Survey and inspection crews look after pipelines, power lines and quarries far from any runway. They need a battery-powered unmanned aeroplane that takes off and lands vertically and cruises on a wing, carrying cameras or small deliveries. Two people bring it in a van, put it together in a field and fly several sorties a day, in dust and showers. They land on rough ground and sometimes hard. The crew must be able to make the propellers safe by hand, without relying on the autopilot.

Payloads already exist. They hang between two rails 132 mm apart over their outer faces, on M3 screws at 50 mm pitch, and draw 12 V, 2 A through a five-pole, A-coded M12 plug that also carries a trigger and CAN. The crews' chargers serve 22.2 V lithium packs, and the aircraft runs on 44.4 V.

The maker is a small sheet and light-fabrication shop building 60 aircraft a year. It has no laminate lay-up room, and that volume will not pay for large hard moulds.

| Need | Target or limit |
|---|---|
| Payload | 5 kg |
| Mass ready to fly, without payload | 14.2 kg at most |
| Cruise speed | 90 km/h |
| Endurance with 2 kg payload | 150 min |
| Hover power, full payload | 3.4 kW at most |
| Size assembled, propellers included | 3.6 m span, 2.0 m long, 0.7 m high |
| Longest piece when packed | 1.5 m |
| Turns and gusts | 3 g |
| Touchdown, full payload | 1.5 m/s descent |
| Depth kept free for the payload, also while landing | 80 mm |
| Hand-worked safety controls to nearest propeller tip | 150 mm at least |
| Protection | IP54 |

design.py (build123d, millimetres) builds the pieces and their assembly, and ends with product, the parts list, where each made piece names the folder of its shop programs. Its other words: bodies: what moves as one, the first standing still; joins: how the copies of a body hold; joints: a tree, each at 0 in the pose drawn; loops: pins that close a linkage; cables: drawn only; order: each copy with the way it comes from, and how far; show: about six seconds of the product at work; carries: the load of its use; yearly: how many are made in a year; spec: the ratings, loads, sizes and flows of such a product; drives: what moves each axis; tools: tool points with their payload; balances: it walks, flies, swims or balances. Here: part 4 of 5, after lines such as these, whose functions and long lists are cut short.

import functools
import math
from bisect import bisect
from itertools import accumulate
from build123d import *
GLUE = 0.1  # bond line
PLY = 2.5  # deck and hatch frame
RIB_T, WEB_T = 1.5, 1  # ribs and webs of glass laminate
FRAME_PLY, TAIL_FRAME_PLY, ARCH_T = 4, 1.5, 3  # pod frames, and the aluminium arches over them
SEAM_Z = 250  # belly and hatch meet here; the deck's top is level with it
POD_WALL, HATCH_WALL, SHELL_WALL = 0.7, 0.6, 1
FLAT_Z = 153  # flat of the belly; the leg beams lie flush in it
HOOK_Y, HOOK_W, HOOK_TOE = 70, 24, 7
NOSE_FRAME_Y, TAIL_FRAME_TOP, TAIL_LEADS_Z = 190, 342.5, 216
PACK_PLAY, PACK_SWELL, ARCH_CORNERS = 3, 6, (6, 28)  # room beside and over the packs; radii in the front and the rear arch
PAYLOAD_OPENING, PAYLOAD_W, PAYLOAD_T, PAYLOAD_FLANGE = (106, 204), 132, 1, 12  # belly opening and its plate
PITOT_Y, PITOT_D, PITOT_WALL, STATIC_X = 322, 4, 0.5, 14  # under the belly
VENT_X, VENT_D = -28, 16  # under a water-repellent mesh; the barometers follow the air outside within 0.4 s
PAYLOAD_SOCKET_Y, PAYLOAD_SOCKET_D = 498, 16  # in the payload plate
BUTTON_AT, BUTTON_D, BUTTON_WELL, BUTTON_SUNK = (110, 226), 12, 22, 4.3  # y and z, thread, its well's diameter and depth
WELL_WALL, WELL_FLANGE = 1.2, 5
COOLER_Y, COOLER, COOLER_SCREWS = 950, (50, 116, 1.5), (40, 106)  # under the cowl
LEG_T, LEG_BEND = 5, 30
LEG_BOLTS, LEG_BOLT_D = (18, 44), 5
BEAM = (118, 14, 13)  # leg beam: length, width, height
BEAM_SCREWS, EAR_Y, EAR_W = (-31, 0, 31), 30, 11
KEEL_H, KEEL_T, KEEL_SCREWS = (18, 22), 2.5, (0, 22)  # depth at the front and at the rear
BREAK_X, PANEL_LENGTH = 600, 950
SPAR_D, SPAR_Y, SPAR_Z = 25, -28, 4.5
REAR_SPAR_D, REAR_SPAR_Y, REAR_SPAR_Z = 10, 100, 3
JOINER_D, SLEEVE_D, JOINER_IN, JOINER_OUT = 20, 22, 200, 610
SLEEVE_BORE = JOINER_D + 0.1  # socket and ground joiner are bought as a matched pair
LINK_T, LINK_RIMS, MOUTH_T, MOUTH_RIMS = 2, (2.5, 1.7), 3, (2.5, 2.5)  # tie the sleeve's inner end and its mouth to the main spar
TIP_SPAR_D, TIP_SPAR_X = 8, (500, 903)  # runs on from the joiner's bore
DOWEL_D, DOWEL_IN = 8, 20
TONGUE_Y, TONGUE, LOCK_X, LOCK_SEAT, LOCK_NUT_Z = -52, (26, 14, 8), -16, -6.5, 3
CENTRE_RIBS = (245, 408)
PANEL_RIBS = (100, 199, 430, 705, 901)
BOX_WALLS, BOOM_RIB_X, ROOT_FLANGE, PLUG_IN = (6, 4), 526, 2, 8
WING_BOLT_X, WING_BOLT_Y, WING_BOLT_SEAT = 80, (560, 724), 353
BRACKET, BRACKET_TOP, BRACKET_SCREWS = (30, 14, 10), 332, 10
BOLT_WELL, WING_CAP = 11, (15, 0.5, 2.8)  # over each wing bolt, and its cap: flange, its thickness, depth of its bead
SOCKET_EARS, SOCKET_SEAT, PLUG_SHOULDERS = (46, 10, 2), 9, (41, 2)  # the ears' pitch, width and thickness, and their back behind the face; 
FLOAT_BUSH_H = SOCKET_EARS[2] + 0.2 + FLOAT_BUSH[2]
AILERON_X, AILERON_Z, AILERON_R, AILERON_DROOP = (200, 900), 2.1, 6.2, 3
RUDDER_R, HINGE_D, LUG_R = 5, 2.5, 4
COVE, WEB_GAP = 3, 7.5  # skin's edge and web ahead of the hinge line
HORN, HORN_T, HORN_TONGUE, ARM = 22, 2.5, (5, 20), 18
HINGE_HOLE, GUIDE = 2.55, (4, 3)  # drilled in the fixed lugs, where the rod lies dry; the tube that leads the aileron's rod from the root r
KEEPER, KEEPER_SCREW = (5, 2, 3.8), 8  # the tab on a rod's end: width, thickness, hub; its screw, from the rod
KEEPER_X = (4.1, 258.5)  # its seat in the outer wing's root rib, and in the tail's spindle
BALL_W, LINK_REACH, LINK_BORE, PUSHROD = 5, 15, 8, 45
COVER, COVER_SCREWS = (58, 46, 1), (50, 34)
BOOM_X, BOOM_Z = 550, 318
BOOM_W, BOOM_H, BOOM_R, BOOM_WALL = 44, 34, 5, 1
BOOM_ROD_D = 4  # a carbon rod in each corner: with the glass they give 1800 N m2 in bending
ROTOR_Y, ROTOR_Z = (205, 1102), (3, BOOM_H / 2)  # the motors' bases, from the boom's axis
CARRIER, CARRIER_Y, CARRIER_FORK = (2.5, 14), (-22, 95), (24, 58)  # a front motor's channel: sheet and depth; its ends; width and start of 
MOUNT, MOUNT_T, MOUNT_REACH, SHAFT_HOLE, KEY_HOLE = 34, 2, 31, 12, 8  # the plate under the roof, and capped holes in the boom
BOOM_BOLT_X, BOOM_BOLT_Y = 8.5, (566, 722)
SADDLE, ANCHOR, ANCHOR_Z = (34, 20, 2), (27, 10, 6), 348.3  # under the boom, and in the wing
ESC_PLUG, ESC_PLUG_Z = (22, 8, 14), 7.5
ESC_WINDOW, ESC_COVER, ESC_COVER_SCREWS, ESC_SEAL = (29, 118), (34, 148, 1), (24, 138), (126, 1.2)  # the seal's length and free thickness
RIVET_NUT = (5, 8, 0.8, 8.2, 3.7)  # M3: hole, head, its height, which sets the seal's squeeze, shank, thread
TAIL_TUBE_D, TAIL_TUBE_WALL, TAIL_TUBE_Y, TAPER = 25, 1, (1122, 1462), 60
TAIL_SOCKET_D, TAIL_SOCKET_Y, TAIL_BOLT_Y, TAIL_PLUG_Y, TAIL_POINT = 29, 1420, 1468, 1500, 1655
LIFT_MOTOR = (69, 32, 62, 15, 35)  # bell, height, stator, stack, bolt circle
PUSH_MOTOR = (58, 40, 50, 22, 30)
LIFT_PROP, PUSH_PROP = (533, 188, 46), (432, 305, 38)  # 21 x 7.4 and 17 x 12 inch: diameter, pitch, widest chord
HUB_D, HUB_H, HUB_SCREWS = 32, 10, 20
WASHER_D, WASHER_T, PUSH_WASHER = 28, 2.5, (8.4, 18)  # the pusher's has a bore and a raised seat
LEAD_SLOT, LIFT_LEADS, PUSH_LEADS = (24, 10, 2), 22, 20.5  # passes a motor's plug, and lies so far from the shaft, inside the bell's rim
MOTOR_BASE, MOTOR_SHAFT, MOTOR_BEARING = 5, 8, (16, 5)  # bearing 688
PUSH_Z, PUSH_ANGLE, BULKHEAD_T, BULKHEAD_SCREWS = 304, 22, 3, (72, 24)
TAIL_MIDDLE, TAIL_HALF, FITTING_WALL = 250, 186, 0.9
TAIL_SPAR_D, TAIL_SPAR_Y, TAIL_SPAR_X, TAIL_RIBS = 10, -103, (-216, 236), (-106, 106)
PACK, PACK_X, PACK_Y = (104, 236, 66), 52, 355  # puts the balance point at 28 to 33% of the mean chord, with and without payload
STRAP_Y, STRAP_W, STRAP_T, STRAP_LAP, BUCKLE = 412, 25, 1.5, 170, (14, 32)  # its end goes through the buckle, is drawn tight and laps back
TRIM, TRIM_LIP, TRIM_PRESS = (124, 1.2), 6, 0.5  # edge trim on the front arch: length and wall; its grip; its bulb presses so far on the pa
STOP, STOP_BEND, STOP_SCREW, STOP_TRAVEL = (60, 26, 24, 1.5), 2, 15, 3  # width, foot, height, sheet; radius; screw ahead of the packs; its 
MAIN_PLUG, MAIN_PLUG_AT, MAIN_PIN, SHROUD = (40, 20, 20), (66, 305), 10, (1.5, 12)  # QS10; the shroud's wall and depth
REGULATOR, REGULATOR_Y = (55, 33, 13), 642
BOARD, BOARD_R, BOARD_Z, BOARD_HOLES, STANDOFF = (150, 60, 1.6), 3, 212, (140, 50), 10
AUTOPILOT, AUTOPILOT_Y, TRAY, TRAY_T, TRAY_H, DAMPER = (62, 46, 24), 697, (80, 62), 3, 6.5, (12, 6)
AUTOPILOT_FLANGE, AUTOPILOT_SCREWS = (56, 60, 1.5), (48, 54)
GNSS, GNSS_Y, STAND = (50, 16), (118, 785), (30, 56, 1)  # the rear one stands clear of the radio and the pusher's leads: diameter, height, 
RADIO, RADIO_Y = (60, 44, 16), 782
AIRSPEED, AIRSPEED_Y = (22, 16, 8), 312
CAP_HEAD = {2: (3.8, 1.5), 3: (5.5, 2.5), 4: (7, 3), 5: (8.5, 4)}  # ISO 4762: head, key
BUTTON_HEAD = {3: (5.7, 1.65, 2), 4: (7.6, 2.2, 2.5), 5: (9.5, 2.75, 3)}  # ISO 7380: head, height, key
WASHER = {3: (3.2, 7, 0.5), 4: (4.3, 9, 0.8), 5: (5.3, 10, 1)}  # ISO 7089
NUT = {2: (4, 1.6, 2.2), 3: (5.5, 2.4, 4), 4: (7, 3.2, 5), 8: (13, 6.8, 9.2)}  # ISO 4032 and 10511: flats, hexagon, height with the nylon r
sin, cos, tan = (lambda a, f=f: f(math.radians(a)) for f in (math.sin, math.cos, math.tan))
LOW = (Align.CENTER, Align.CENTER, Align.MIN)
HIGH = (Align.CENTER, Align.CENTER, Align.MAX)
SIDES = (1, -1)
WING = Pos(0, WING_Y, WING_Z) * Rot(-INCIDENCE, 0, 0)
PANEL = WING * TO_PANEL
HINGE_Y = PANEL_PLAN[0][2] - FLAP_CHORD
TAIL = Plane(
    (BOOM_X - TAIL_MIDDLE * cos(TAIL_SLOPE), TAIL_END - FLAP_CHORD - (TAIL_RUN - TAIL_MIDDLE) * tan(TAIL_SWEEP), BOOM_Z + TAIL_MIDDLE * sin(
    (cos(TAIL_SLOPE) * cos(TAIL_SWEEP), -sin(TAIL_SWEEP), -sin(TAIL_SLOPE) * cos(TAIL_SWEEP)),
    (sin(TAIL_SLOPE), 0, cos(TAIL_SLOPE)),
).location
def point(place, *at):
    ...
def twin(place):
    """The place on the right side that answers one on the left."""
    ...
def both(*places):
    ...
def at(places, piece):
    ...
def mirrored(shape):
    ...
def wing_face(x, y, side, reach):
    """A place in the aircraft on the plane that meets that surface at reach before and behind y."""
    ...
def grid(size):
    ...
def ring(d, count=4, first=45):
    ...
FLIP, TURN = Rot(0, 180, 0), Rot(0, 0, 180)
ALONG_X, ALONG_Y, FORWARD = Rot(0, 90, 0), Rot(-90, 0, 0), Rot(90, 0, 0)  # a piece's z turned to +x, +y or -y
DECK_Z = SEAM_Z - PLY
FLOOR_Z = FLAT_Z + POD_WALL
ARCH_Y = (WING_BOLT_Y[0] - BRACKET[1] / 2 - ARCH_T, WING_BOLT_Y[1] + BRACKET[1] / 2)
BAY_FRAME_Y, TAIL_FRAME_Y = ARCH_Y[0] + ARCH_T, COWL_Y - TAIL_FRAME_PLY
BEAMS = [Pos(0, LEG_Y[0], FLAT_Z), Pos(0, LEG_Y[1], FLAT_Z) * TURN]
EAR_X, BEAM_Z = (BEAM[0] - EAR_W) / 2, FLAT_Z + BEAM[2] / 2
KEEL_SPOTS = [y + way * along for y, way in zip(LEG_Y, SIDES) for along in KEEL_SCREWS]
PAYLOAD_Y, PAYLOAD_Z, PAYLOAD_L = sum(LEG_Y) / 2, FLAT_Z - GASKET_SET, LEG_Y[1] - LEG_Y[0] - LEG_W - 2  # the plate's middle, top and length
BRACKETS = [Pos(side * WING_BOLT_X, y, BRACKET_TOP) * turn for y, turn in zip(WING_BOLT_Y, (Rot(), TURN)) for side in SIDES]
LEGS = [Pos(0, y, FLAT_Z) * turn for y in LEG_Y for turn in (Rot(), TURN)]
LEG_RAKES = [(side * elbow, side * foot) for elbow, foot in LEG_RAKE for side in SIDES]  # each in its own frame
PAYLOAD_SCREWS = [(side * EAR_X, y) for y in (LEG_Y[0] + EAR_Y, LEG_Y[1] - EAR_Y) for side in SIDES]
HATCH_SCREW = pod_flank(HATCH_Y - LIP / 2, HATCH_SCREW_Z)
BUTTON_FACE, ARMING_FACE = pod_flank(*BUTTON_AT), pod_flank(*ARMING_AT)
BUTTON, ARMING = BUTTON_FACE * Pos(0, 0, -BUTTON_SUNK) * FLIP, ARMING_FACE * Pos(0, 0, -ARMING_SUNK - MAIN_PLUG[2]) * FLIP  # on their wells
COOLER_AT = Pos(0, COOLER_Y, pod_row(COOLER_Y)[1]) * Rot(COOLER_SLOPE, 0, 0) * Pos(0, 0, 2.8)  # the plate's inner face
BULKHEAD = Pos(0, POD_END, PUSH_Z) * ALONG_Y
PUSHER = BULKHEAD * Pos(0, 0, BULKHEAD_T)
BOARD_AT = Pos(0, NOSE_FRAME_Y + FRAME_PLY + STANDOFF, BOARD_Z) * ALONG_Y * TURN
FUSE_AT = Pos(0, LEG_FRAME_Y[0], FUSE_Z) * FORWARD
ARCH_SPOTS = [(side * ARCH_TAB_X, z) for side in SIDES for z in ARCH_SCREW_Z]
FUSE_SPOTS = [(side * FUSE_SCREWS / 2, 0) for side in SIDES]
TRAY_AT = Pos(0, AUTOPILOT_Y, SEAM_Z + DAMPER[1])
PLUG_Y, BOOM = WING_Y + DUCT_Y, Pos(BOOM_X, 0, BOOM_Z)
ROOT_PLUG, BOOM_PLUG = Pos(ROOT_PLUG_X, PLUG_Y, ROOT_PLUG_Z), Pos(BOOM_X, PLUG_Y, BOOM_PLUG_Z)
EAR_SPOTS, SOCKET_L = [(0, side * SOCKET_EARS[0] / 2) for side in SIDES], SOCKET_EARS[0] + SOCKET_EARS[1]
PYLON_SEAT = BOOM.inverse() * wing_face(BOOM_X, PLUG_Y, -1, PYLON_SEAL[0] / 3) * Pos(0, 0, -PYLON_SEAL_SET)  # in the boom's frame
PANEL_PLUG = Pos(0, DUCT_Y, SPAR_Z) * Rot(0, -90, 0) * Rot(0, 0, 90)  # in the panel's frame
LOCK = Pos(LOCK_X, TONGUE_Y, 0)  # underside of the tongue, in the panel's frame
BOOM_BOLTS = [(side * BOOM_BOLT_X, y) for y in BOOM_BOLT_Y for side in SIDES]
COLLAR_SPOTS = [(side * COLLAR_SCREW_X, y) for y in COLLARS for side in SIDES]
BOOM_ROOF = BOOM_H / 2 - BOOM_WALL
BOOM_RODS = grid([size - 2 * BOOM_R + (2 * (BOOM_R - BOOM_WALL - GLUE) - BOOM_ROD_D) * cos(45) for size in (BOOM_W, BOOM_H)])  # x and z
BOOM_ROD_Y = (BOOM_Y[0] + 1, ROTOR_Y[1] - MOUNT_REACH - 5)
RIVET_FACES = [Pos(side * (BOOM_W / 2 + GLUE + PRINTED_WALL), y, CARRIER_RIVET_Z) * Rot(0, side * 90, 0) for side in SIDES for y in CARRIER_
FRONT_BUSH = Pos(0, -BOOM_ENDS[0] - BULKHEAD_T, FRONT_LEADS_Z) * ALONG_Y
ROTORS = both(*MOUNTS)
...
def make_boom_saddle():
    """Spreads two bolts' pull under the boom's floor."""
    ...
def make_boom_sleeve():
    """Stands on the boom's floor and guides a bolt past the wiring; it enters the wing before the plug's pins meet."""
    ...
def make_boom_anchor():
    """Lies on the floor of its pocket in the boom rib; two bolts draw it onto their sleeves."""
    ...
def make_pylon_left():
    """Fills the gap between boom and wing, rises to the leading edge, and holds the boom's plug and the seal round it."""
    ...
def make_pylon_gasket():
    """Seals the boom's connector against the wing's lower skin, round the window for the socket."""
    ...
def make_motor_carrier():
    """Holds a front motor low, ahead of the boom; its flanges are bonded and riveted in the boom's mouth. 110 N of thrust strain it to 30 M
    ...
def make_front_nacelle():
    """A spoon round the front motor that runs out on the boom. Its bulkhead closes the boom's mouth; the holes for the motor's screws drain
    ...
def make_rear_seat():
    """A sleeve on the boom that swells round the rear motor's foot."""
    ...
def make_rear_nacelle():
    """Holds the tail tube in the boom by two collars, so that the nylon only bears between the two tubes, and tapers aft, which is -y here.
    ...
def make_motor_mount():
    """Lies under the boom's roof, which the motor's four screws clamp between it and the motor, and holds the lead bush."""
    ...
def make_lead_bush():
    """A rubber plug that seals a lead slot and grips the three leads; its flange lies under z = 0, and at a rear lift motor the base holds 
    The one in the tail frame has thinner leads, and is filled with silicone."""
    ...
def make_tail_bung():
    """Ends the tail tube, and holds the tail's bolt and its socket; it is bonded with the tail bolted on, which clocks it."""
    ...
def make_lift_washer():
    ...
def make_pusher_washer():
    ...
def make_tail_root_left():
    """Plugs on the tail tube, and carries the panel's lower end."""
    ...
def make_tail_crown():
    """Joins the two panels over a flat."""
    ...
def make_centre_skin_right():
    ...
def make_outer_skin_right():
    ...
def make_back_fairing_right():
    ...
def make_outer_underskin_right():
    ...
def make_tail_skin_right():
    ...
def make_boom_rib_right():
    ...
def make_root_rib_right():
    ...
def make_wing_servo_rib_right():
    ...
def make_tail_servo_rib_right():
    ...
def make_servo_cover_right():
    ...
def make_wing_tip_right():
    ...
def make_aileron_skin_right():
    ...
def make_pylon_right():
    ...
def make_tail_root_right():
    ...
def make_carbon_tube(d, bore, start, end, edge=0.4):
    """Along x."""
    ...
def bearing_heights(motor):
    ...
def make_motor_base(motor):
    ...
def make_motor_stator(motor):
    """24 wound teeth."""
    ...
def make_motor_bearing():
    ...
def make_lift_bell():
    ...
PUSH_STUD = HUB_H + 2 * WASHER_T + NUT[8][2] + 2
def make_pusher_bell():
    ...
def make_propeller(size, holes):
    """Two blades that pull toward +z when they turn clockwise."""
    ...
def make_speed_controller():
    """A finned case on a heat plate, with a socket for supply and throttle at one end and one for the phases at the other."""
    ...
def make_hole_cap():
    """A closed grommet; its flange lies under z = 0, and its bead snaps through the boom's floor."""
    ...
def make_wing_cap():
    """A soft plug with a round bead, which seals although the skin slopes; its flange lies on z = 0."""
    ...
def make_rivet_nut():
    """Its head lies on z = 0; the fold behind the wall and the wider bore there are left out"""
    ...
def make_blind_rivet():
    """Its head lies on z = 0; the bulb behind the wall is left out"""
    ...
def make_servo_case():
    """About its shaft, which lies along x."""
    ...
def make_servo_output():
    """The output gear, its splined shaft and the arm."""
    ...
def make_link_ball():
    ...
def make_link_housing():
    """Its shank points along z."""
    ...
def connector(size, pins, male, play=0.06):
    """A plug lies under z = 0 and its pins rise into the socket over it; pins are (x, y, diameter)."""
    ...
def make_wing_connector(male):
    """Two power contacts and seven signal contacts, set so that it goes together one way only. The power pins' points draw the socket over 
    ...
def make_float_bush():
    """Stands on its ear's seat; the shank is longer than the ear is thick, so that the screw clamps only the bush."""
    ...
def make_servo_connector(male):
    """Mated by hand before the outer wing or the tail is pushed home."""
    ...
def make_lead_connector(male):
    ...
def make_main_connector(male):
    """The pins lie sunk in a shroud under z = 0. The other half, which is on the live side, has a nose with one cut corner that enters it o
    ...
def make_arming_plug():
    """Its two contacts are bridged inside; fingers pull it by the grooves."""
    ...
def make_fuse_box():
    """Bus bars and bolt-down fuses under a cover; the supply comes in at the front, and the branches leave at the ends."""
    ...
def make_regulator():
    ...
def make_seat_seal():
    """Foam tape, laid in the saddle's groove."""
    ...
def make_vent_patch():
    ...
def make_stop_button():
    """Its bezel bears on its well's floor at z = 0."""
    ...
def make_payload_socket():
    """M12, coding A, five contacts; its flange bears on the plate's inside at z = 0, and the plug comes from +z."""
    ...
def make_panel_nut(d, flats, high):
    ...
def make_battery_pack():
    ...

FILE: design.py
def make_strap():
    """Round both packs and the deck under them."""
    w, high = 2 * PACK_X + PACK[0], PACK[2] + PLY
    with BuildPart() as strap:
        with BuildSketch(Plane.XZ) as loop:
            Rectangle(w + 2 * STRAP_T, high + 2 * STRAP_T)
            fillet(loop.vertices().group_by(Axis.Y)[-1], 5 + STRAP_T)
            fillet(loop.vertices().group_by(Axis.Y)[0], 2 * STRAP_T)
            offset(amount=-STRAP_T, mode=Mode.SUBTRACT)
        extrude(amount=STRAP_W / 2, both=True)
        with Locations((STRAP_LAP / 2, 0, high / 2 + STRAP_T)):
            Box(STRAP_T, STRAP_W, STRAP_T, align=LOW)
            with Locations((0, 0, GLUE)):
                Box(STRAP_LAP, STRAP_W, STRAP_T, align=(Align.MAX, Align.CENTER, Align.MIN))
        with BuildSketch(Plane.XY.offset(high / 2 + STRAP_T + GLUE)):  # the buckle
            with Locations(((STRAP_LAP + BUCKLE[0]) / 2 - 1, 0)):
                RectangleRounded(*BUCKLE, 3)
                RectangleRounded(BUCKLE[0] - 6, STRAP_W + 1, 1, mode=Mode.SUBTRACT)
        extrude(amount=STRAP_T)
    return strap.part


def make_arch_trim():
    """A channel that grips the arch's edge at z = 0, and a hollow bulb under it: the packs' second hold, which gives as they swell."""
    (length, wall), bulb = TRIM, PACK_SWELL + TRIM_PRESS - TRIM[1] / 2
    with BuildPart() as trim:
        with BuildSketch(Plane.YZ):
            with Locations((0, -wall)):
                Rectangle(ARCH_T + 2 * wall, TRIM_LIP + wall, align=(Align.CENTER, Align.MIN))
            Rectangle(ARCH_T, TRIM_LIP, align=(Align.CENTER, Align.MIN), mode=Mode.SUBTRACT)
            with Locations((0, -(wall + bulb) / 2)):
                Circle(bulb / 2)
                Circle(bulb / 2 - wall, mode=Mode.SUBTRACT)
        extrude(amount=length / 2, both=True)
    return trim.part


def make_flight_controller():
    with BuildPart() as unit:
        with BuildSketch():
            RectangleRounded(*AUTOPILOT[:2], 4)
        extrude(amount=AUTOPILOT[2])
        chamfer(unit.edges().group_by(Axis.Z)[-1], 1.5)
        with BuildSketch():
            RectangleRounded(*AUTOPILOT_FLANGE[:2], 3)
            with Locations(*grid(AUTOPILOT_SCREWS)):
                Circle(1.2, mode=Mode.SUBTRACT)
        extrude(amount=AUTOPILOT_FLANGE[2])
    return unit.part


def make_gnss_receiver():
    with BuildPart() as unit:
        Cylinder(GNSS[0] / 2, GNSS[1], align=LOW)
        fillet(unit.edges().sort_by(Axis.Z)[-1], 6)
    return unit.part


def make_radio():
    """Hangs under the deck with its aerial down."""
    with BuildPart() as unit:
        with BuildSketch():
            RectangleRounded(*RADIO[:2], 3)
        extrude(amount=-RADIO[2])
        with Locations((20, -12, -RADIO[2])):
            Cylinder(4, 50, align=HIGH)
        fillet(unit.edges().sort_by(Axis.Z)[0], 2)
    return unit.part


def make_airspeed_sensor():
    with BuildPart() as unit:
        Box(*AIRSPEED, align=HIGH)
        with Locations([(x, 0, -AIRSPEED[2]) for x in (0, 6)]):
            Cylinder(1.5, 6, align=HIGH)  # total and static port
    return unit.part


# ======== Standard parts


def hexagon(flats):
    return RegularPolygon(flats / 2, 6, major_radius=False)


def make_cap_screw(d, length):
    head, key = CAP_HEAD[d]
    with BuildPart() as screw:
        Cylinder(head / 2, d, align=LOW)
        Cylinder(d / 2, length, align=HIGH)
        chamfer([screw.edges().sort_by(Axis.Z)[k] for k in (0, -1)], d / 10)
        with BuildSketch(Plane.XY.offset(d)):
            hexagon(key)
        extrude(amount=-0.55 * d, mode=Mode.SUBTRACT)
    return screw.part


def make_button_screw(d, length):
    head, high, key = BUTTON_HEAD[d]
    with BuildPart() as screw:
        with BuildSketch(Plane.XZ):
            with BuildLine():
                dome = RadiusArc((head / 2, 0.25), (0.6 * key, high), -0.6 * head)
                Polyline(dome @ 1, (0, high), (0, -length), (0.4 * d, -length), (d / 2, d / 10 - length), (d / 2, 0), (head / 2, 0), dome @ 0)
            make_face()
        revolve(axis=Axis.Z)
        with BuildSketch(Plane.XY.offset(high)):
            hexagon(key)
        extrude(amount=-0.6 * high, mode=Mode.SUBTRACT)
    return screw.part


def make_tapping_screw(length=6.5):
    """2.2, pan head."""
    with BuildPart() as screw:
        with BuildSketch(Plane.XZ):
            Polygon((0, -length), (0.2, -length), (1.1, 1.8 - length), (1.1, 0), (2.1, 0), (2.1, 1), (1.4, 1.8), (0, 1.8), align=None)
        revolve(axis=Axis.Z)
        with Locations([Pos(0, 0, 1.8) * Rot(0, 0, a) for a in (0, 90)]):
            Box(2.2, 0.5, 1, align=HIGH, mode=Mode.SUBTRACT)
    return screw.part


def make_washer(d):
    bore, outside, thick = WASHER[d]
    with BuildPart() as washer:
        Cylinder(outside / 2, thick, align=LOW)
        Hole(bore / 2)
    return washer.part


def make_nut(d, locking=True):
    flats, body, high = NUT[d]
    with BuildPart() as nut:
        with BuildSketch():
            hexagon(flats)
        extrude(amount=body)
        Cylinder(flats / 2 - 0.2, high if locking else body, align=LOW)
        Hole(d / 2)
    return nut.part


def make_insert(d, length):
    with BuildPart() as insert:
        Cylinder((d + 1) / 2, length, align=HIGH)
        Hole(d / 2)
    return insert.part


def make_standoff():
    with BuildPart() as standoff:
        with BuildSketch():
            hexagon(NUT[3][0])
            Circle(1.5, mode=Mode.SUBTRACT)  # M3
        extrude(amount=STANDOFF)
    return standoff.part


def make_pushrod():
    with BuildPart() as pushrod:
        Cylinder(1, PUSHROD, align=HIGH)  # M2
    return pushrod.part


# ======== Assembly; of two sides, the left comes first


def on(places, spots, z=0, turn=Rot()):
    return [place * Pos(x, y, z) * turn for place in places for x, y in spots]


def turned_over(places, right):
    """Places on both sides, for a piece that the right side takes turned over."""
    return [*places, *(twin(place) * right for place in places)]


def raised(places, z):
    return [place * Pos(0, 0, z) for place in places]


HERE = Pos()
BEAM_FACES = [beam * Pos(x, -BEAM[1] / 2 - FRAME_PLY, BEAM[2] / 2) * FORWARD for beam in BEAMS for x in BEAM_SCREWS]
KEELS = both(Pos((BEAM[0] + KEEL_T) / 2, 0, 0))
PAYLOAD_AT, PAYLOAD_SOCKET = Pos(0, PAYLOAD_Y, PAYLOAD_Z), Pos(0, PAYLOAD_SOCKET_Y, PAYLOAD_Z) * FLIP
ARCH_FACES = [Pos(x, y + ARCH_T + FRAME_PLY, z) * ALONG_Y for y in ARCH_Y for x, z in ARCH_SPOTS]
BRACKET_FACES = [bracket * Pos(way * BRACKET_SCREWS, -BRACKET[1] / 2 - ARCH_T, -BRACKET[2] / 2) * FORWARD for bracket in BRACKETS for way in SIDES]
WING_SEATS = [Pos(side * WING_BOLT_X, y, WING_BOLT_SEAT) for y in WING_BOLT_Y for side in SIDES]
CAP_FACES = [wing_face(WING_BOLT_X, y, 1, BOLT_WELL / 2) for y in WING_BOLT_Y]
WING_CAPS = [place for face in CAP_FACES for place in both(face * Pos(0, -WING_CAP[2] * tan(face.orientation.X), 0))]  # the bead lies on the well's axis
PACK_PLUGS = [Pos(side * MAIN_PLUG_AT[0], MAIN_PLUG_AT[1], SEAM_Z) for side in SIDES]
BOOMS, PANELS, TAILS = both(BOOM), both(PANEL), both(TAIL)
SEATS = [rotor * Pos(0, 0, -ROTOR_Z[k % 2]) for k, rotor in enumerate(ROTORS)]  # on the booms' axes
COLLAR_FACES, RIVET_PLACES = on(SEATS[1::2], COLLAR_SPOTS, -BOOM_H / 2, FLIP), [seat * face for seat in SEATS[::2] for face in RIVET_FACES]
MOTOR_BACKS = [rotor * Pos(0, 0, -(CARRIER[0], BOOM_WALL + MOUNT_T)[k % 2]) for k, rotor in enumerate(ROTORS)]
LIFT_BUSHES = [rotor * Pos(0, LIFT_LEADS, -BOOM_WALL) * FLIP if k % 2 else SEATS[k] * FRONT_BUSH for k, rotor in enumerate(ROTORS)]
LENGTHWISE = Rot(0, 0, 90)  # a tube's x turned aft
ESC_PLACES = [*both(*ESCS), COOLER_AT]
ESC_COVERS, COVER_SPOTS = ESC_PLACES[:4], grid(ESC_COVER_SCREWS)

HUBS, PUSH_HUB = raised(SPINNERS, LIFT_MOTOR[1]), PUSH_SPINNER * Pos(0, 0, PUSH_MOTOR[1] + HUB_H)
SHAFTS = [bay * SHAFT for bay in BAYS]  # aileron, ruddervator
BAY_PLUGS, LOCK_SEATS = both(*(bay * BAY_PLUG for bay in BAYS)), both(PANEL * LOCK * Pos(0, 0, LOCK_SEAT) * FLIP)
WING_PLUGS = [*both(ROOT_PLUG * FLIP), *both(BOOM_PLUG)]  # the sockets are on the live side
FLOAT_SEATS = on(WING_PLUGS, EAR_SPOTS, SOCKET_SEAT, FLIP)
SERVO_PLUGS = both(PANEL * PANEL_PLUG, BOOM * TAIL_PLUG)
LINK_ENDS = both(*LINKS, *(link * Pos(0, 0, length) * FLIP for link, length in zip(LINKS, LINK_LENGTHS)))
LIFT_HOLES = [(0, 4.1), *((x, 3.2) for x, _ in HUB_SPOTS)]
FLAP_RIBS = [turned_over([flap * seat for seat in seats], TURN) for flap, seats in zip(FLAPS, (AILERON_SEATS, RUDDER_SEATS))]
BUSH_PLACES = both(*(ribs[n] for ribs, bushed in zip(FLAP_RIBS, BUSHED) for n in bushed))
HINGE_ROD_X = (KEEPER_X[0] - KEEPER[2], PANEL_RIBS[-1] + 1), (-TAIL_HALF - PLUG_IN, KEEPER_X[1] + KEEPER[2])
GUIDE_X = (KEEPER_X[0] + 1, PANEL_RIBS[1] - RIB_T / 2 - GLUE)
KEEPER_PLACES = [frame * keeper for frame, keeper in zip((PANEL, TAIL), KEEPERS)]


def outer_ribs(k):
    return at(both(PANEL * Pos(PANEL_RIBS[k], 0, 0)), make_outer_rib(k))


def centre_ribs(k):
    return at(both(WING * Pos(CENTRE_RIBS[k], 0, 0)), make_centre_rib(k))


def tail_cores(bay):
    """One piece lies under both skins of both panels."""
    span = sum(CORES[bay][2])
    return at([tail * Pos(span * (side - 1) / 2, 0, 0) * turn for tail, side in zip(TAILS, SIDES) for turn in (Rot(), Pos(span, 0, 0) * FLIP)], make_core(bay))


if __name__ == "__main__":
    assembly = Compound(children=[
        HERE * make_deck(),  # Deck-1
        HERE * make_nose_frame(),  # Nose frame-1
        HERE * make_front_leg_frame(),  # Front leg frame-1
        HERE * make_bay_frame(),  # Bay frame-1
        HERE * make_rear_leg_frame(),  # Rear leg frame-1
        HERE * make_tail_frame(),  # Tail frame-1
        HERE * make_front_arch(),  # Front arch-1
        HERE * make_rear_arch(),  # Rear arch-1
        *at(ARCH_FACES, make_washer(3)),  # Arch washer
        *at(raised(ARCH_FACES, WASHER[3][2]), make_button_screw(3, 8)),  # Arch screw
        Pos(0, PACK_Y + PACK[1], SEAM_Z) * make_pack_cleat(),  # Pack cleat-1
        Pos(0, PACK_Y - STOP_SCREW, DECK_Z) * make_nut_plate(),  # Nut plate-1
        *at(BEAMS, make_leg_beam()),  # Leg beam
        *at(BEAM_FACES, make_washer(4)),  # Beam washer
        *at(raised(BEAM_FACES, WASHER[4][2]), make_cap_screw(4, 12)),  # Beam screw
        *at(KEELS, make_keel()),  # Keel
        *at([Pos(side * (BEAM[0] / 2 + KEEL_T), y, BEAM_Z) * Rot(0, side * 90, 0) for side in SIDES for y in KEEL_SPOTS], make_button_screw(4, 8)),  # Keel screw
        *at(BRACKETS, make_wing_bracket()),  # Wing bracket
        *at(BRACKET_FACES, make_washer(3)),  # Bracket washer
        *at(raised(BRACKET_FACES, WASHER[3][2]), make_cap_screw(3, 12)),  # Bracket screw
        HERE * make_belly_shell(),  # Belly shell-1
        LEGS[0] * make_front_leg_left(),  # Front leg left-1
        LEGS[1] * make_front_leg_right(),  # Front leg right-1
        LEGS[2] * make_rear_leg_left(),  # Rear leg left-1
        LEGS[3] * make_rear_leg_right(),  # Rear leg right-1
        *at(on(LEGS, [(x, 0) for x in LEG_BOLTS], -LEG_T, FLIP), make_button_screw(LEG_BOLT_D, 12)),  # Leg screw
        *at([place * Pos(0, rake[1]) for place, rake in zip(LEGS, LEG_RAKES)], make_foot_pad()),  # Foot pad
        PAYLOAD_AT * make_payload_plate(),  # Payload plate-1
        PAYLOAD_AT * make_payload_gasket(),  # Payload gasket-1
        PAYLOAD_SOCKET * make_payload_socket(),  # Payload socket-1
        PAYLOAD_SOCKET * Pos(0, 0, PAYLOAD_T) * make_panel_nut(PAYLOAD_SOCKET_D, 19, 3),  # Payload socket nut-1
        *at(on([HERE], PAYLOAD_SCREWS, PAYLOAD_Z), make_payload_spacer()),  # Payload spacer
        *at(on([HERE], PAYLOAD_SCREWS, PAYLOAD_Z - PAYLOAD_T, FLIP), make_button_screw(4, 12)),  # Payload screw
        ARMING_FACE * make_arming_well(),  # Arming well-1
        BUTTON_FACE * make_button_well(),  # Button well-1
        Pos(VENT_X, PITOT_Y, FLOOR_Z) * make_vent_patch(),  # Vent patch-1
        BUTTON * make_stop_button(),  # Stop button-1
        BUTTON * Pos(0, 0, WELL_WALL) * make_panel_nut(BUTTON_D, 14, 2),  # Stop button nut-1
        Pos(0, PITOT_Y, FLOOR_Z) * make_pitot_mount(),  # Pitot mount-1
        Pos(0, PITOT_Y, FLAT_Z) * make_pitot_tube(),  # Pitot tube-1
        HERE * make_wing_saddle(),  # Wing saddle-1
        HERE * make_seat_seal(),  # Seat seal-1
        HERE * make_lip_seal(),  # Lip seal-1
        HERE * make_hatch(),  # Hatch-1
        HERE * make_hatch_frame(),  # Hatch frame-1
        HERE * make_hatch_bow(),  # Hatch bow-1
        HERE * make_hatch_gasket(),  # Hatch gasket-1
        Pos(0, HOOK_Y, SEAM_Z) * make_hatch_hook(),  # Hatch hook-1
        *at(raised(both(HATCH_SCREW), -HATCH_WALL - 0.6), make_insert(3, 4)),  # Hatch insert
        *at(both(HATCH_SCREW), make_button_screw(3, 8)),  # Hatch screw
        HERE * make_tail_cowl(),  # Tail cowl-1
        COOLER_AT * make_cooling_plate(),  # Cooling plate-1
        *at(on([COOLER_AT], grid(COOLER_SCREWS), -COOLER[2], FLIP), make_tapping_screw()),  # Cooling plate screw
        BULKHEAD * make_motor_bulkhead(),  # Motor bulkhead-1
        *at(on([BULKHEAD], grid(BULKHEAD_SCREWS)), make_insert(3, 4)),  # Bulkhead insert
        *at(on([PUSHER], grid(BULKHEAD_SCREWS)), make_cap_screw(3, 8)),  # Bulkhead screw
        PUSHER * make_motor_base(PUSH_MOTOR),  # Pusher motor base-1
        PUSHER * make_motor_stator(PUSH_MOTOR),  # Pusher motor stator-1
        *at([PUSHER * Pos(0, 0, z) for z in bearing_heights(PUSH_MOTOR)], make_motor_bearing()),  # Pusher motor bearing
        PUSH_SPINNER * make_pusher_bell(),  # Pusher motor bell-1
        *at(on([BULKHEAD], ring(PUSH_MOTOR[4]), 0, FLIP), make_cap_screw(4, 8)),  # Pusher motor screw
        PUSH_HUB * FLIP * make_propeller(PUSH_PROP, [(0, MOTOR_SHAFT + 0.1)]),  # Pusher propeller-1
        PUSH_HUB * make_pusher_washer(),  # Pusher washer-1
        PUSH_HUB * Pos(0, 0, 2 * WASHER_T) * make_nut(8),  # Pusher nut-1
        BOARD_AT * make_power_board(),  # Power board-1
        *at(on([BOARD_AT], grid(BOARD_HOLES), -STANDOFF), make_standoff()),  # Standoff
        *at(on([BOARD_AT], grid(BOARD_HOLES), -STANDOFF - FRAME_PLY, FLIP), make_button_screw(3, 8)),  # Standoff screw
        *at(on([BOARD_AT], grid(BOARD_HOLES), BOARD[2]), make_button_screw(3, 6)),  # Board screw
        *at(PACK_PLUGS, make_main_connector(True)),  # Main socket
        *at(PACK_PLUGS, make_main_connector(False)),  # Battery plug
        ARMING * make_main_connector(False),  # Arming socket-1
        ARMING * make_arming_plug(),  # Arming plug-1
        FUSE_AT * make_fuse_box(),  # Fuse box-1
        *at(on([FUSE_AT], FUSE_SPOTS, -FRAME_PLY, FLIP), make_button_screw(3, 8)),  # Fuse screw
        Pos(0, REGULATOR_Y, SEAM_Z) * make_regulator(),  # Servo regulator-1
        *at(both(Pos(PACK_X, PACK_Y, SEAM_Z)), make_battery_pack()),  # Battery pack
        Pos(0, STRAP_Y, SEAM_Z + (PACK[2] - PLY) / 2) * make_strap(),  # Strap-1
        Pos(0, ARCH_Y[0] + ARCH_T / 2, SEAM_Z + PACK[2] + PACK_SWELL) * make_arch_trim(),  # Arch trim-1
        Pos(0, PACK_Y, SEAM_Z) * make_pack_stop(),  # Pack stop-1
        Pos(0, PACK_Y - STOP_SCREW, SEAM_Z + STOP[3]) * make_cap_screw(4, 10),  # Pack stop screw-1
        *at(on([TRAY_AT], grid([side - DAMPER[0] - 4 for side in TRAY]), -DAMPER[1]), make_damper()),  # Damper
        TRAY_AT * make_autopilot_tray(),  # Autopilot tray-1
        TRAY_AT * Pos(0, 0, TRAY_H) * make_flight_controller(),  # Flight controller-1
        *at(on([TRAY_AT], grid(AUTOPILOT_SCREWS), TRAY_H + AUTOPILOT_FLANGE[2]), make_tapping_screw()),  # Autopilot screw
        Pos(0, GNSS_Y[1], SEAM_Z) * make_receiver_stand(),  # Receiver stand-1
        *at([Pos(0, y, SEAM_Z + z) for y, z in zip(GNSS_Y, (0, STAND[1]))], make_gnss_receiver()),  # GNSS receiver
        Pos(0, RADIO_Y, DECK_Z) * make_radio(),  # Radio-1
        Pos(0, AIRSPEED_Y, DECK_Z) * make_airspeed_sensor(),  # Airspeed sensor-1
        *at(WING_PLUGS, make_wing_connector(True)),  # Power plug
        *at(WING_PLUGS, make_wing_connector(False)),  # Power socket
        *at(FLOAT_SEATS, make_float_bush()),  # Float bush
        *at(raised(FLOAT_SEATS, FLOAT_BUSH_H), make_tapping_screw(9.5)),  # Socket screw
        *at(SERVO_PLUGS, make_servo_connector(True)),  # Servo plug
        *at(SERVO_PLUGS, make_servo_connector(False)),  # Servo socket
        WING * make_wing_box(),  # Wing box-1
        WING * Pos(0, SPAR_Y, SPAR_Z) * make_carbon_tube(SPAR_D, SPAR_D - 3, -BREAK_X, BREAK_X),  # Main spar-1
        WING * Pos(0, REAR_SPAR_Y, REAR_SPAR_Z) * make_carbon_tube(REAR_SPAR_D, REAR_SPAR_D - 2, 10 - BOOM_X, BOOM_X - 10),  # Rear spar-1
        *centre_ribs(0),  # Centre rib A
        *centre_ribs(1),  # Centre rib B
        *at(both(WING * Pos(CENTRE_RIBS[-1] + (RIB_T + LINK_T) / 2, 0, 0)), make_spar_link()),  # Spar link
        *at(both(WING * Pos(BREAK_X - MOUTH_T / 2, 0, 0)), make_mouth_link()),  # Mouth link
        WING * make_boom_rib_left(),  # Boom rib left-1
        WING * make_boom_rib_right(),  # Boom rib right-1
        *at(turned_over([PANEL * Pos(-0.5, 0, SPAR_Z)], TURN), make_carbon_tube(SLEEVE_D, SLEEVE_BORE, -JOINER_IN, 0)),  # Joiner sleeve
        *at([Pos(side * BOOM_X, y, ANCHOR_Z) for side in SIDES for y in BOOM_BOLT_Y], make_boom_anchor()),  # Boom anchor
        WING * make_centre_skin_left(),  # Centre skin left-1
        WING * make_centre_skin_right(),  # Centre skin right-1
        WING * make_core("Centre", 1),  # Centre upper core left-1
        WING * mirrored(make_core("Centre", 1)),  # Centre upper core right-1
        WING * make_core("Centre", -1),  # Centre lower core left-1
        WING * mirrored(make_core("Centre", -1)),  # Centre lower core right-1
        HERE * make_wing_fairing(),  # Wing fairing-1
        HERE * make_back_fairing_left(),  # Back fairing left-1
        HERE * make_back_fairing_right(),  # Back fairing right-1
        *at(raised(WING_SEATS, BRACKET_TOP - WING_BOLT_SEAT), make_wing_sleeve()),  # Wing sleeve
        *at(WING_SEATS, make_washer(5)),  # Wing washer
        *at(raised(WING_SEATS, WASHER[5][2]), make_cap_screw(5, 30)),  # Wing bolt
        *at(WING_CAPS, make_wing_cap()),  # Wing cap
        *at(turned_over([PANEL * Pos(0, 0, SPAR_Z)], TURN), make_carbon_tube(JOINER_D, JOINER_D - 2, -JOINER_IN, JOINER_OUT)),  # Wing joiner
        *at(turned_over([PANEL * Pos(0, REAR_SPAR_Y, REAR_SPAR_Z)], TURN), make_carbon_tube(DOWEL_D, 0, -DOWEL_IN, ROOT_FLANGE + PLUG_IN)),  # Wing dowel
        *at(turned_over([PANEL * Pos(0, 0, SPAR_Z)], TURN), make_carbon_tube(TIP_SPAR_D, TIP_SPAR_D - 2, *TIP_SPAR_X)),  # Tip spar
        *at(both(*(PANEL * Pos(x, 0, SPAR_Z) for x in (TIP_SPAR_X[0] + RIB_T, JOINER_OUT - RIB_T))), make_spar_ring()),  # Spar ring
        PANELS[0] * make_root_rib_left(),  # Root rib left-1
        PANELS[1] * make_root_rib_right(),  # Root rib right-1
        *at(both(PANEL * LOCK * Pos(0, 0, LOCK_NUT_Z)), make_nut(4)),  # Lock nut
        *at(LOCK_SEATS, make_washer(4)),  # Lock washer
        *at(raised(LOCK_SEATS, WASHER[4][2]), make_cap_screw(4, 16)),  # Lock screw
        *outer_ribs(0),  # Outer rib A
        *outer_ribs(1),  # Outer rib B
        *outer_ribs(2),  # Outer rib C
        *outer_ribs(3),  # Outer rib D
        *outer_ribs(4),  # Outer rib E
        PANELS[0] * make_wing_servo_rib_left(),  # Wing servo rib left-1
        PANELS[1] * make_wing_servo_rib_right(),  # Wing servo rib right-1
        *at(turned_over([PANEL * Pos(0, HINGE_Y - WEB_GAP - WEB_T / 2, 0)], TURN), make_aileron_web()),  # Aileron web
        PANELS[0] * make_outer_skin_left(),  # Outer skin left-1
        PANELS[1] * make_outer_skin_right(),  # Outer skin right-1
        PANELS[0] * make_outer_underskin_left(),  # Outer underskin left-1
        PANELS[1] * make_outer_underskin_right(),  # Outer underskin right-1
        PANELS[0] * make_core("Inner", 1),  # Inner upper core left-1
        PANELS[1] * mirrored(make_core("Inner", 1)),  # Inner upper core right-1
        PANELS[0] * make_core("Inner", -1),  # Inner lower core left-1
        PANELS[1] * mirrored(make_core("Inner", -1)),  # Inner lower core right-1
        PANELS[0] * make_core("Outer", 1),  # Outer upper core left-1
        PANELS[1] * mirrored(make_core("Outer", 1)),  # Outer upper core right-1
        PANELS[0] * make_core("Outer", -1),  # Outer lower core left-1
        PANELS[1] * mirrored(make_core("Outer", -1)),  # Outer lower core right-1
        PANELS[0] * make_wing_tip_left(),  # Wing tip left-1
        PANELS[1] * make_wing_tip_right(),  # Wing tip right-1
        AILERON * make_aileron_skin_left(),  # Aileron skin left-1
        twin(AILERON) * make_aileron_skin_right(),  # Aileron skin right-1
        *at(FLAP_RIBS[0], make_aileron_rib()),  # Aileron rib
        *at(both(AILERON), make_aileron_horn()),  # Aileron horn
        *at(turned_over([PANEL * Pos(0, HINGE_Y, AILERON_Z)], TURN), make_carbon_tube(HINGE_D, 0, *HINGE_ROD_X[0])),  # Aileron hinge rod
        *at(turned_over([PANEL * Pos(0, HINGE_Y, AILERON_Z)], TURN), make_carbon_tube(*GUIDE, *GUIDE_X, 0.2)),  # Rod guide
        *at(BOOMS, make_boom()),  # Boom
        *at([boom * Pos(x, 0, z) * LENGTHWISE for boom in BOOMS for x, z in BOOM_RODS], make_carbon_tube(BOOM_ROD_D, 0, *BOOM_ROD_Y)),  # Boom rod
        *at(on(BOOMS, [(0, y) for y in BOOM_BOLT_Y], -BOOM_H / 2), make_boom_saddle()),  # Boom saddle
        *at(on(BOOMS, BOOM_BOLTS, -BOOM_ROOF), make_boom_sleeve()),  # Boom sleeve
        BOOMS[0] * make_pylon_left(),  # Pylon left-1
        BOOMS[1] * make_pylon_right(),  # Pylon right-1
        *at(both(BOOM * PYLON_SEAT), make_pylon_gasket()),  # Pylon gasket
        *at(on(BOOMS, BOOM_BOLTS, -BOOM_H / 2 - SADDLE[2], FLIP), make_cap_screw(4, 55)),  # Boom bolt
        *at(ROTORS[::2], make_motor_carrier()),  # Motor carrier
        *at(SEATS[::2], make_front_nacelle()),  # Front nacelle
        *at(RIVET_PLACES, make_blind_rivet()),  # Carrier rivet
        *at(SEATS[1::2], make_rear_nacelle()),  # Rear nacelle
        *at(SEATS[1::2], make_rear_seat()),  # Rear seat
        *at(raised(COLLAR_FACES, -BOOM_WALL - GLUE), make_insert(3, 4)),  # Nacelle insert
        *at(COLLAR_FACES, make_button_screw(3, 6)),  # Nacelle screw
        *at(ESC_PLACES, make_speed_controller()),  # Speed controller
        *at([place * ESC_ENDS[0] for place in ESC_PLACES], connector(ESC_PLUG, ESC_PINS[0], True)),  # Supply plug
        *at([place * ESC_ENDS[1] for place in ESC_PLACES], connector(ESC_PLUG, ESC_PINS[1], True)),  # Phase plug
        *at(on(BOOMS, KEY_SPOTS, -BOOM_H / 2), make_hole_cap()),  # Hole cap

        *at(ESC_COVERS, make_controller_cover()),  # Controller cover
        *at(ESC_COVERS, make_controller_gasket()),  # Controller gasket
        *at(on(ESC_COVERS, COVER_SPOTS, RIVET_NUT[2], FLIP), make_rivet_nut()),  # Rivet nut
        *at(on(ESC_COVERS, COVER_SPOTS, -ESC_COVER[2], FLIP), make_button_screw(3, 10)),  # Controller cover screw
        *at([*on(ESC_COVERS, ESC_SPOTS, -ESC_COVER[2], FLIP), *on([COOLER_AT], ESC_SPOTS, -COOLER[2], FLIP)], make_button_screw(3, 6)),  # Controller screw
        *at(raised(ROTORS[1::2], -BOOM_WALL), make_motor_mount()),  # Motor mount
        *at([*LIFT_BUSHES, BULKHEAD * Pos(0, PUSH_LEADS), Pos(0, TAIL_FRAME_Y, TAIL_LEADS_Z) * ALONG_Y], make_lead_bush()),  # Lead bush
        *at(ROTORS, make_motor_base(LIFT_MOTOR)),  # Lift motor base
        *at(ROTORS, make_motor_stator(LIFT_MOTOR)),  # Lift motor stator
        *at([rotor * Pos(0, 0, z) for rotor in ROTORS for z in bearing_heights(LIFT_MOTOR)], make_motor_bearing()),  # Lift motor bearing
        *at(SPINNERS, make_lift_bell()),  # Lift motor bell
        *at(on(MOTOR_BACKS, ring(LIFT_MOTOR[4]), 0, FLIP), make_cap_screw(4, 8)),  # Lift motor screw
        *at(HUBS[::3], make_propeller(LIFT_PROP, LIFT_HOLES)),  # Clockwise propeller
        *at(HUBS[1:3], mirrored(make_propeller(LIFT_PROP, LIFT_HOLES))),  # Anticlockwise propeller
        *at(raised(HUBS, HUB_H), make_lift_washer()),  # Lift washer
        *at(on(HUBS, HUB_SPOTS, HUB_H + WASHER_T), make_cap_screw(3, 16)),  # Propeller screw
        *at([boom * LENGTHWISE for boom in BOOMS], make_carbon_tube(TAIL_TUBE_D, TAIL_TUBE_D - 2 * TAIL_TUBE_WALL, *TAIL_TUBE_Y, 0.2)),  # Tail tube
        *at(BOOMS, make_tail_bung()),  # Tail bung
        BOOMS[0] * make_tail_root_left(),  # Tail root left-1
        BOOMS[1] * make_tail_root_right(),  # Tail root right-1
        *at(on(BOOMS, [(0, TAIL_BOLT_Y)], (TAIL_SOCKET_D + 1) / 2), make_cap_screw(3, 35)),  # Tail bolt
        *at(on(BOOMS, [(0, TAIL_BOLT_Y)], -(TAIL_SOCKET_D + 1) / 2, FLIP), make_nut(3)),  # Tail nut
        CROWN * make_tail_crown(),  # Tail crown-1
        *at(turned_over([TAIL * Pos(0, TAIL_SPAR_Y, 0)], TURN), make_carbon_tube(TAIL_SPAR_D, TAIL_SPAR_D - 2, *TAIL_SPAR_X)),  # Tail spar
        *at(both(*(TAIL * Pos(x, 0, 0) for x in TAIL_RIBS)), make_tail_rib()),  # Tail rib
        TAILS[0] * make_tail_servo_rib_left(),  # Tail servo rib left-1
        TAILS[1] * make_tail_servo_rib_right(),  # Tail servo rib right-1
        *at(turned_over([TAIL * Pos(0, -WEB_GAP - WEB_T / 2, 0)], TURN), make_tail_web()),  # Tail web
        TAILS[0] * make_tail_skin_left(),  # Tail skin left-1
        TAILS[1] * make_tail_skin_right(),  # Tail skin right-1
        *tail_cores("Long tail"),  # Long tail core
        *tail_cores("Short tail"),  # Short tail core
        *at(TAILS, make_ruddervator_skin()),  # Ruddervator skin
        *at(FLAP_RIBS[1], make_ruddervator_rib()),  # Ruddervator rib
        *at(TAILS, make_ruddervator_horn()),  # Ruddervator horn
        *at(turned_over([TAIL], TURN), make_carbon_tube(HINGE_D, 0, *HINGE_ROD_X[1])),  # Ruddervator hinge rod
        *at(turned_over(KEEPER_PLACES, TURN), make_rod_keeper()),  # Rod keeper
        *at(both(*on(KEEPER_PLACES, [(KEEPER_SCREW, 0)], KEEPER[1])), make_tapping_screw()),  # Keeper screw
        *at(BUSH_PLACES, make_hinge_bush()),  # Hinge bush
        *at(turned_over(SHAFTS, FLIP), make_servo_case()),  # Servo case
        *at(turned_over(SHAFTS, TURN), make_servo_output()),  # Servo output
        *at(BAYS, make_servo_cover_left()),  # Servo cover left
        *at(map(twin, BAYS), make_servo_cover_right()),  # Servo cover right
        *at(both(*(bay * ear for bay in BAYS for ear in EAR_SCREWS)), make_tapping_screw()),  # Ear screw
        *at(BAY_PLUGS, make_lead_connector(True)),  # Servo lead plug
        *at(BAY_PLUGS, make_lead_connector(False)),  # Servo lead socket
        *at(on(both(*on(BAYS, [(COVER_X, 0)])), grid(COVER_SCREWS), 0, FLIP), make_tapping_screw()),  # Cover screw
        *at(both(*ARM_BALLS, *HORN_BALLS), make_link_ball()),  # Link ball
        *at(LINK_ENDS, make_link_housing()),  # Link housing
        *at(raised(LINK_ENDS, LINK_REACH), make_nut(2, False)),  # Pushrod nut
        *at(both(*(link * Pos(0, 0, (length + PUSHROD) / 2) for link, length in zip(LINKS, LINK_LENGTHS))), make_pushrod()),  # Pushrod
        *at(both(*on(ARM_BALLS, [(-BALL_W / 2, 0)], 0, Rot(0, -90, 0))), make_cap_screw(2, 8)),  # Arm screw
        *at(both(*on(HORN_BALLS, [(-BALL_W / 2, 0)], 0, Rot(0, -90, 0))), make_cap_screw(2, 10)),  # Horn screw
        *at(both(*on(HORN_BALLS, [(BALL_W / 2 + HORN_T, 0)], 0, ALONG_X)), make_nut(2)),  # Horn nut
    ])


# ======== Product

BLUE_GREY, GREY, BLACK = "#7c8794 paint", "#86888b paint", "black anodised"
PLYWOOD, NYLON = ("plywood", "birch"), ("PA12", "white plastic")
LAMINATE = "phenolic laminate"
HANDS = ("left", "right")
ROTOR_NAMES = ("front left rotor", "rear left rotor", "front right rotor", "rear right rotor")
PROPELLERS = ("Clockwise propeller-1", "Anticlockwise propeller-1", "Anticlockwise propeller-2", "Clockwise propeller-2")
FLAP_NAMES = ("left aileron", "left ruddervator", "right aileron", "right ruddervator")
FLAP_RANGES = (20, 25)  # aileron, ruddervator
UP, DOWN, AHEAD, AFT = [0, 0, 1], [0, 0, -1], [0, -1, 0], [0, 1, 0]


def of(name, count=1, k=0):
    """The names of the k-th set of so many copies."""
    return [f"{name}-{k * count + n + 1}" for n in range(count)]


def one(name, k=0):
    return f"{name}-{k + 1}"


def xyz(vector):
    return [round(value, 4) + 0 for value in vector]


def way(place, *direction):
    return xyz(point(place, *direction) - place.position)


def made(material, finish, *names):
    return {name: {"folder": name.lower().replace(" ", "_"), "material": material, "finish": finish} for name in names}


def handed(*names):
    return [f"{name} {hand}" for name in names for hand in HANDS]


def unit(name, material, finish, grams, threads=()):
    return {"bought": name, "material": material, "finish": finish, "grams": grams, **({"threads": list(threads)} if threads else {})}


def carbon(d, bore, length, fit=""):
    name = f"carbon fibre tube {d} x {bore:g} x {length}" if bore else f"carbon fibre rod {d} x {length}"
    return unit(name + fit, "carbon fibre", "black plastic", round(math.pi / 4 * (d * d - bore * bore) * length * 0.00155, 1))


def thread(male, d, pitch, start, end):
    return [{"male": male, "d": d, "pitch": pitch, "from": [0, 0, start], "to": [0, 0, end]}]


def tapped(d, spots, start, end):
    return [{"male": False, "d": d, "pitch": {2: 0.4, 3: 0.5, 4: 0.7}[d], "from": xyz((x, y, start)), "to": xyz((x, y, end))} for x, y in spots]


LIFT_UNIT = "brushless outrunner motor 6215, 210 KV, 44.4 V 3000 W"
PUSH_UNIT = "brushless outrunner motor 5022, 190 KV, 44.4 V 2150 W"
SERVO_UNIT = "wing servo 26 g, sealed, metal gears, 6 V 0.75 N m, with arm"
LINK_UNIT = "ball link M2"
MAIN_UNIT = "QS10 anti-spark connector, keyed, 180 A, 400 A peak"
POWER_UNIT = "blind-mate connector, 2 power and 7 signal contacts, 60 V 150 A"
EMPTY_GRAMS, PACK_GRAMS = 9600, 3180
# Screws in metal threads go in with thread locker, except those that are undone in the field: the hatch's, the pack stop's, and the outer wings', which run in locking nuts.
STANDARD = {
    "ISO4762 M2x8": ["Arm screw"], "ISO4762 M2x10": ["Horn screw"], "ISO4762 M3x8": ["Bulkhead screw"], "ISO4762 M3x12": ["Bracket screw"],
    "ISO4762 M3x16": ["Propeller screw"], "ISO4762 M3x35": ["Tail bolt"], "ISO4762 M4x8": ["Pusher motor screw", "Lift motor screw"], "ISO4762 M4x10": ["Pack stop screw"],
    "ISO4762 M4x12": ["Beam screw"], "ISO4762 M4x16": ["Lock screw"], "ISO4762 M4x55": ["Boom bolt"], "ISO4762 M5x30": ["Wing bolt"],
    "ISO7380 M3x6": ["Board screw", "Controller screw", "Nacelle screw"], "ISO7380 M3x8": ["Hatch screw", "Standoff screw", "Fuse screw", "Arch screw"],
    "ISO7380 M3x10": ["Controller cover screw"], "ISO7380 M4x8": ["Keel screw"], "ISO7380 M4x12": ["Payload screw"], "ISO7380 M5x12": ["Leg screw"],
    "TAPPING 2.2x6.5": ["Cover screw", "Ear screw", "Cooling plate screw", "Autopilot screw", "Keeper screw"], "TAPPING 2.2x9.5": ["Socket screw"],
    "ISO7089 M3": ["Bracket washer", "Arch washer"], "ISO7089 M4": ["Beam washer", "Lock washer"],
    "ISO7089 M5": ["Wing washer"],  # bears on its sleeve: 2 N m on the bolt puts 120 MPa there, and none on the nylon
    "ISO4032 M2": ["Pushrod nut"], "ISO10511 M2": ["Horn nut"], "ISO10511 M3": ["Tail nut"], "ISO10511 M4": ["Lock nut"], "ISO7040 M8": ["Pusher nut"], f"ROD M2x{PUSHROD}": ["Pushrod"],
    "INSERT M3x4": ["Hatch insert", "Bulkhead insert", "Nacelle insert"],
}


def lettered(name, rows):
    return [f"{name} {chr(ord('A') + k)}" for k in range(len(rows))]


CENTRE_RIB_NAMES, OUTER_RIB_NAMES = lettered("Centre rib", CENTRE_RIBS), lettered("Outer rib", PANEL_RIBS)
LEG_COPIES = [*map(one, handed("Front leg", "Rear leg"))]
PLUG_PAIRS = [("Battery plug", "Main socket", 2), ("Arming plug", "Arming socket", 1), ("Supply plug", "Speed controller", 5), ("Phase plug", "Speed controller", 5), ("Servo lead plug", "Servo lead socket", 4), ("Servo plug", "Servo socket", 4)]
FRAMES = ["Nose frame", "Front leg frame", "Bay frame", "Rear leg frame"]
SURFACES, WING_BAYS, TAIL_CORES = ("Aileron", "Ruddervator"), ("Centre", "Inner", "Outer"), ("Long tail core", "Short tail core")
HINGE_RODS = [f"{surface} hinge rod" for surface in SURFACES]

PIECES = {
    **made("PC-ABS", BLUE_GREY, "Belly shell", "Hatch"),
    **made(LAMINATE, BLUE_GREY, *handed("Centre skin", "Outer skin", "Outer underskin", "Aileron skin")),
    **made(LAMINATE, GREY, "Boom", "Ruddervator skin", *handed("Tail skin")),
    **made(LAMINATE, "#7c8794 plastic", *CENTRE_RIB_NAMES, *OUTER_RIB_NAMES, "Spar ring", "Aileron web", "Aileron rib", "Aileron horn"),
    **made(LAMINATE, "#86888b plastic", "Tail rib", "Tail web", "Ruddervator rib", "Ruddervator horn"),
    **made("foam", "#7c8794 foam", *handed(*(f"{bay} {side} core" for bay in WING_BAYS for side in ("upper", "lower"))), *TAIL_CORES),  # rigid closed-cell PVC
    **made("PA12", BLUE_GREY, "Wing saddle", "Wing fairing", "Tail cowl", *handed("Back fairing", "Root rib", "Wing tip", "Servo cover")),
    **made("PA12", GREY, "Front nacelle", "Rear nacelle", "Rear seat", "Tail crown", *handed("Pylon", "Tail root")),
    **made(*NYLON, "Hatch hook", "Pitot mount", "Arming well", "Button well", "Autopilot tray", "Receiver stand", "Rod keeper", "Wing box", "Tail bung", *handed("Boom rib", "Wing servo rib", "Tail servo rib")),
    **made(*PLYWOOD, "Deck", *FRAMES, "Tail frame", "Pack cleat", "Hatch frame", "Hatch bow"),
    **made("aluminium 7075-T6", "#4b4d50 paint", *handed("Front leg", "Rear leg")),
    **made("aluminium 7075-T6", "aluminium", "Front arch", "Rear arch", "Leg beam", "Keel", "Boom anchor"),
    **made("aluminium 6061-T6", BLACK, "Motor mount", "Motor bulkhead", "Lift washer", "Pusher washer"),
    **made("aluminium 6061-T6", "aluminium", "Wing bracket", "Spar link", "Mouth link", "Wing sleeve", "Boom sleeve", "Boom saddle", "Nut plate", "Payload spacer"),
    **made("aluminium 6063-T6", "aluminium", "Cooling plate"),
    **made("aluminium 5052-H32", BLUE_GREY, "Payload plate"),
    **made("aluminium 5052-H32", GREY, "Controller cover"),
    **made("aluminium 5052-H32", "aluminium", "Pack stop"),
    **made("aluminium 5052-H32", BLACK, "Motor carrier"),
    **made("stainless steel 304", "stainless steel", "Pitot tube"),
    **made("foam", "black foam", "Hatch gasket", "Lip seal", "Controller gasket"),  # very soft microcellular polyurethane
    **made("foam", "black foam", "Payload gasket", "Pylon gasket", "Damper"),  # soft closed-cell EPDM
    **made("rubber EPDM", "black rubber", "Lead bush"),
    **made("PA12", "black plastic", "Foot pad"),
    **made("FR4", "green plastic", "Power board"),
    **{name: {"bought": part} for part, names in STANDARD.items() for name in names},
    "Standoff": unit("aluminium hexagon spacer M3 x 10, tapped through", "aluminium", "aluminium", 0.56, [*tapped(3, [(0, 0)], 0, STANDOFF / 2), *tapped(3, [(0, 0)], STANDOFF, STANDOFF / 2)]),
    "Wing cap": unit("sealing plug 11, flat head 15", "TPE", "#7c8794 plastic", 0.3),  # the bolts stand inside the seat's seal
    "Rivet nut": unit("blind rivet nut M3, flat head, sheet 0.5-2, aluminium", "aluminium", "aluminium", 0.32, tapped(3, [(0, 0)], RIVET_NUT[4] - RIVET_NUT[3], -RIVET_NUT[3])),
    "Carrier rivet": unit("blind rivet 3.2 x 8, dome head, aluminium", "aluminium", "aluminium", 0.2),
    "Boom rod": carbon(BOOM_ROD_D, 0, BOOM_ROD_Y[1] - BOOM_ROD_Y[0]),
    "Tail tube": {**carbon(TAIL_TUBE_D, TAIL_TUBE_D - 2 * TAIL_TUBE_WALL, TAIL_TUBE_Y[1] - TAIL_TUBE_Y[0], ", roll-wrapped, lacquered grey"), "finish": GREY},
    "Main spar": carbon(SPAR_D, SPAR_D - 3, 2 * BREAK_X),
    "Rear spar": carbon(REAR_SPAR_D, REAR_SPAR_D - 2, 2 * (BOOM_X - 10)),
    "Joiner sleeve": carbon(SLEEVE_D, SLEEVE_BORE, JOINER_IN, ", wing tube socket, matched to its joiner"),
    "Wing joiner": carbon(JOINER_D, JOINER_D - 2, JOINER_IN + JOINER_OUT, ", wing tube, ground to h8"),
    "Tip spar": carbon(TIP_SPAR_D, TIP_SPAR_D - 2, TIP_SPAR_X[1] - TIP_SPAR_X[0]),
    "Wing dowel": carbon(DOWEL_D, 0, DOWEL_IN + ROOT_FLANGE + PLUG_IN),
    "Tail spar": carbon(TAIL_SPAR_D, TAIL_SPAR_D - 2, TAIL_SPAR_X[1] - TAIL_SPAR_X[0]),
    "Aileron hinge rod": carbon(HINGE_D, 0, round(HINGE_ROD_X[0][1] - HINGE_ROD_X[0][0])),
    "Rod guide": carbon(*GUIDE, round(GUIDE_X[1] - GUIDE_X[0])),
    "Ruddervator hinge rod": carbon(HINGE_D, 0, round(HINGE_ROD_X[1][1] - HINGE_ROD_X[1][0])),
    "Hinge bush": unit("nylon sleeve bearing 2.5 x 4 x 3, bore D11", "PA6", "white plastic", 0.03),
    "Lift motor base": unit(LIFT_UNIT, "aluminium 7075", BLACK, 32, tapped(4, ring(LIFT_MOTOR[4]), 0, MOTOR_BASE)),
    "Lift motor stator": unit(LIFT_UNIT, "copper on silicon steel", "copper", 160),
    "Lift motor bearing": unit(LIFT_UNIT, "bearing steel", "steel", 4),
    "Lift motor bell": unit(LIFT_UNIT, "aluminium and steel", "grey anodised", 120, tapped(3, HUB_SPOTS, LIFT_MOTOR[1], LIFT_MOTOR[1] - 4.5)),
    "Pusher motor base": unit(PUSH_UNIT, "aluminium 7075", BLACK, 32, tapped(4, ring(PUSH_MOTOR[4]), 0, MOTOR_BASE)),
    "Pusher motor stator": unit(PUSH_UNIT, "copper on silicon steel", "copper", 160),
    "Pusher motor bearing": unit(PUSH_UNIT, "bearing steel", "steel", 4),
    "Pusher motor bell": unit(PUSH_UNIT, "aluminium and steel", BLACK, 124, thread(True, 8, 1.25, PUSH_MOTOR[1] + HUB_H, PUSH_MOTOR[1] + PUSH_STUD)),
    "Clockwise propeller": unit("carbon propeller 21 x 7.4 inch, clockwise", "carbon fibre", "#202123 plastic", 45),
    "Anticlockwise propeller": unit("carbon propeller 21 x 7.4 inch, anticlockwise", "carbon fibre", "#202123 plastic", 45),
    "Pusher propeller": unit("carbon propeller 17 x 12 inch", "carbon fibre", "#202123 plastic", 42),
    "Speed controller": unit("brushless speed controller 12S, 44.4 V 80 A, sensorless, opto-coupled throttle, potted, with sealed sockets", "aluminium", BLACK, 65, tapped(3, ESC_SPOTS, 0, 6.5)),
    "Servo case": unit(SERVO_UNIT, "aluminium", BLACK, 23),
    "Servo output": unit(SERVO_UNIT, "aluminium and steel", "aluminium", 3, [{"male": False, "d": 2, "pitch": 0.4, "from": [-HORN_T / 2, 0, -ARM], "to": [HORN_T / 2, 0, -ARM]}]),
    "Link ball": unit(LINK_UNIT, "brass", "brass", 0.3),
    "Link housing": unit(LINK_UNIT, "PA6", "black plastic", 0.3, tapped(2, [(0, 0)], LINK_REACH, LINK_REACH - LINK_BORE)),
    "Supply plug": unit("keyed plug, sealed, 2 power and 3 signal contacts, 60 V 80 A", "PA6 and brass", "black plastic", 5),
    "Phase plug": unit("keyed plug, sealed, 3 power contacts, 60 V 80 A", "PA6 and brass", "black plastic", 5),
    "Hole cap": unit("closed rubber grommet for an 8 mm hole, 1 mm panel", "rubber EPDM", "#86888b plastic", 0.2),
    "Power plug": unit(f"{POWER_UNIT}, male, with shoulders", "PA6 and brass", "black plastic", 15),
    "Power socket": unit(f"{POWER_UNIT}, female, on two float bushes", "PA6 and brass", "black plastic", 15),
    "Float bush": unit(f"{POWER_UNIT}, female, on two float bushes", "brass", "brass", 0.4),
    "Servo lead plug": unit("keyed servo connector, 3 contacts, 3 A, male", "PA6 and brass", "black plastic", 0.3),
    "Servo lead socket": unit("keyed servo connector, 3 contacts, 3 A, female", "PA6 and brass", "black plastic", 0.3),
    "Servo plug": unit("keyed connector, 3 contacts, 5 A, male", "PA6 and brass", "black plastic", 1.5),
    "Servo socket": unit("keyed connector, 3 contacts, 5 A, female", "PA6 and brass", "black plastic", 1.5),
    "Battery plug": unit(f"{MAIN_UNIT}, female", "PA6 and brass", "black plastic", 26),
    "Main socket": unit(f"{MAIN_UNIT}, male in a shroud", "PA6 and brass", "black plastic", 28),
    "Arming socket": unit(f"{MAIN_UNIT}, female", "PA6 and brass", "black plastic", 26),
    "Arming plug": unit(f"{MAIN_UNIT}, male in a shroud, bridged", "PA6 and brass", "red plastic", 32),
    "Fuse box": unit("fuse box 58 V with cover: MIDI fuses 80, 80 and 60 A, blade fuse 10 A, return bar, Hall current sensor 400 A", "PA6 and copper", "black plastic", 110, tapped(3, FUSE_SPOTS, 0, 6)),
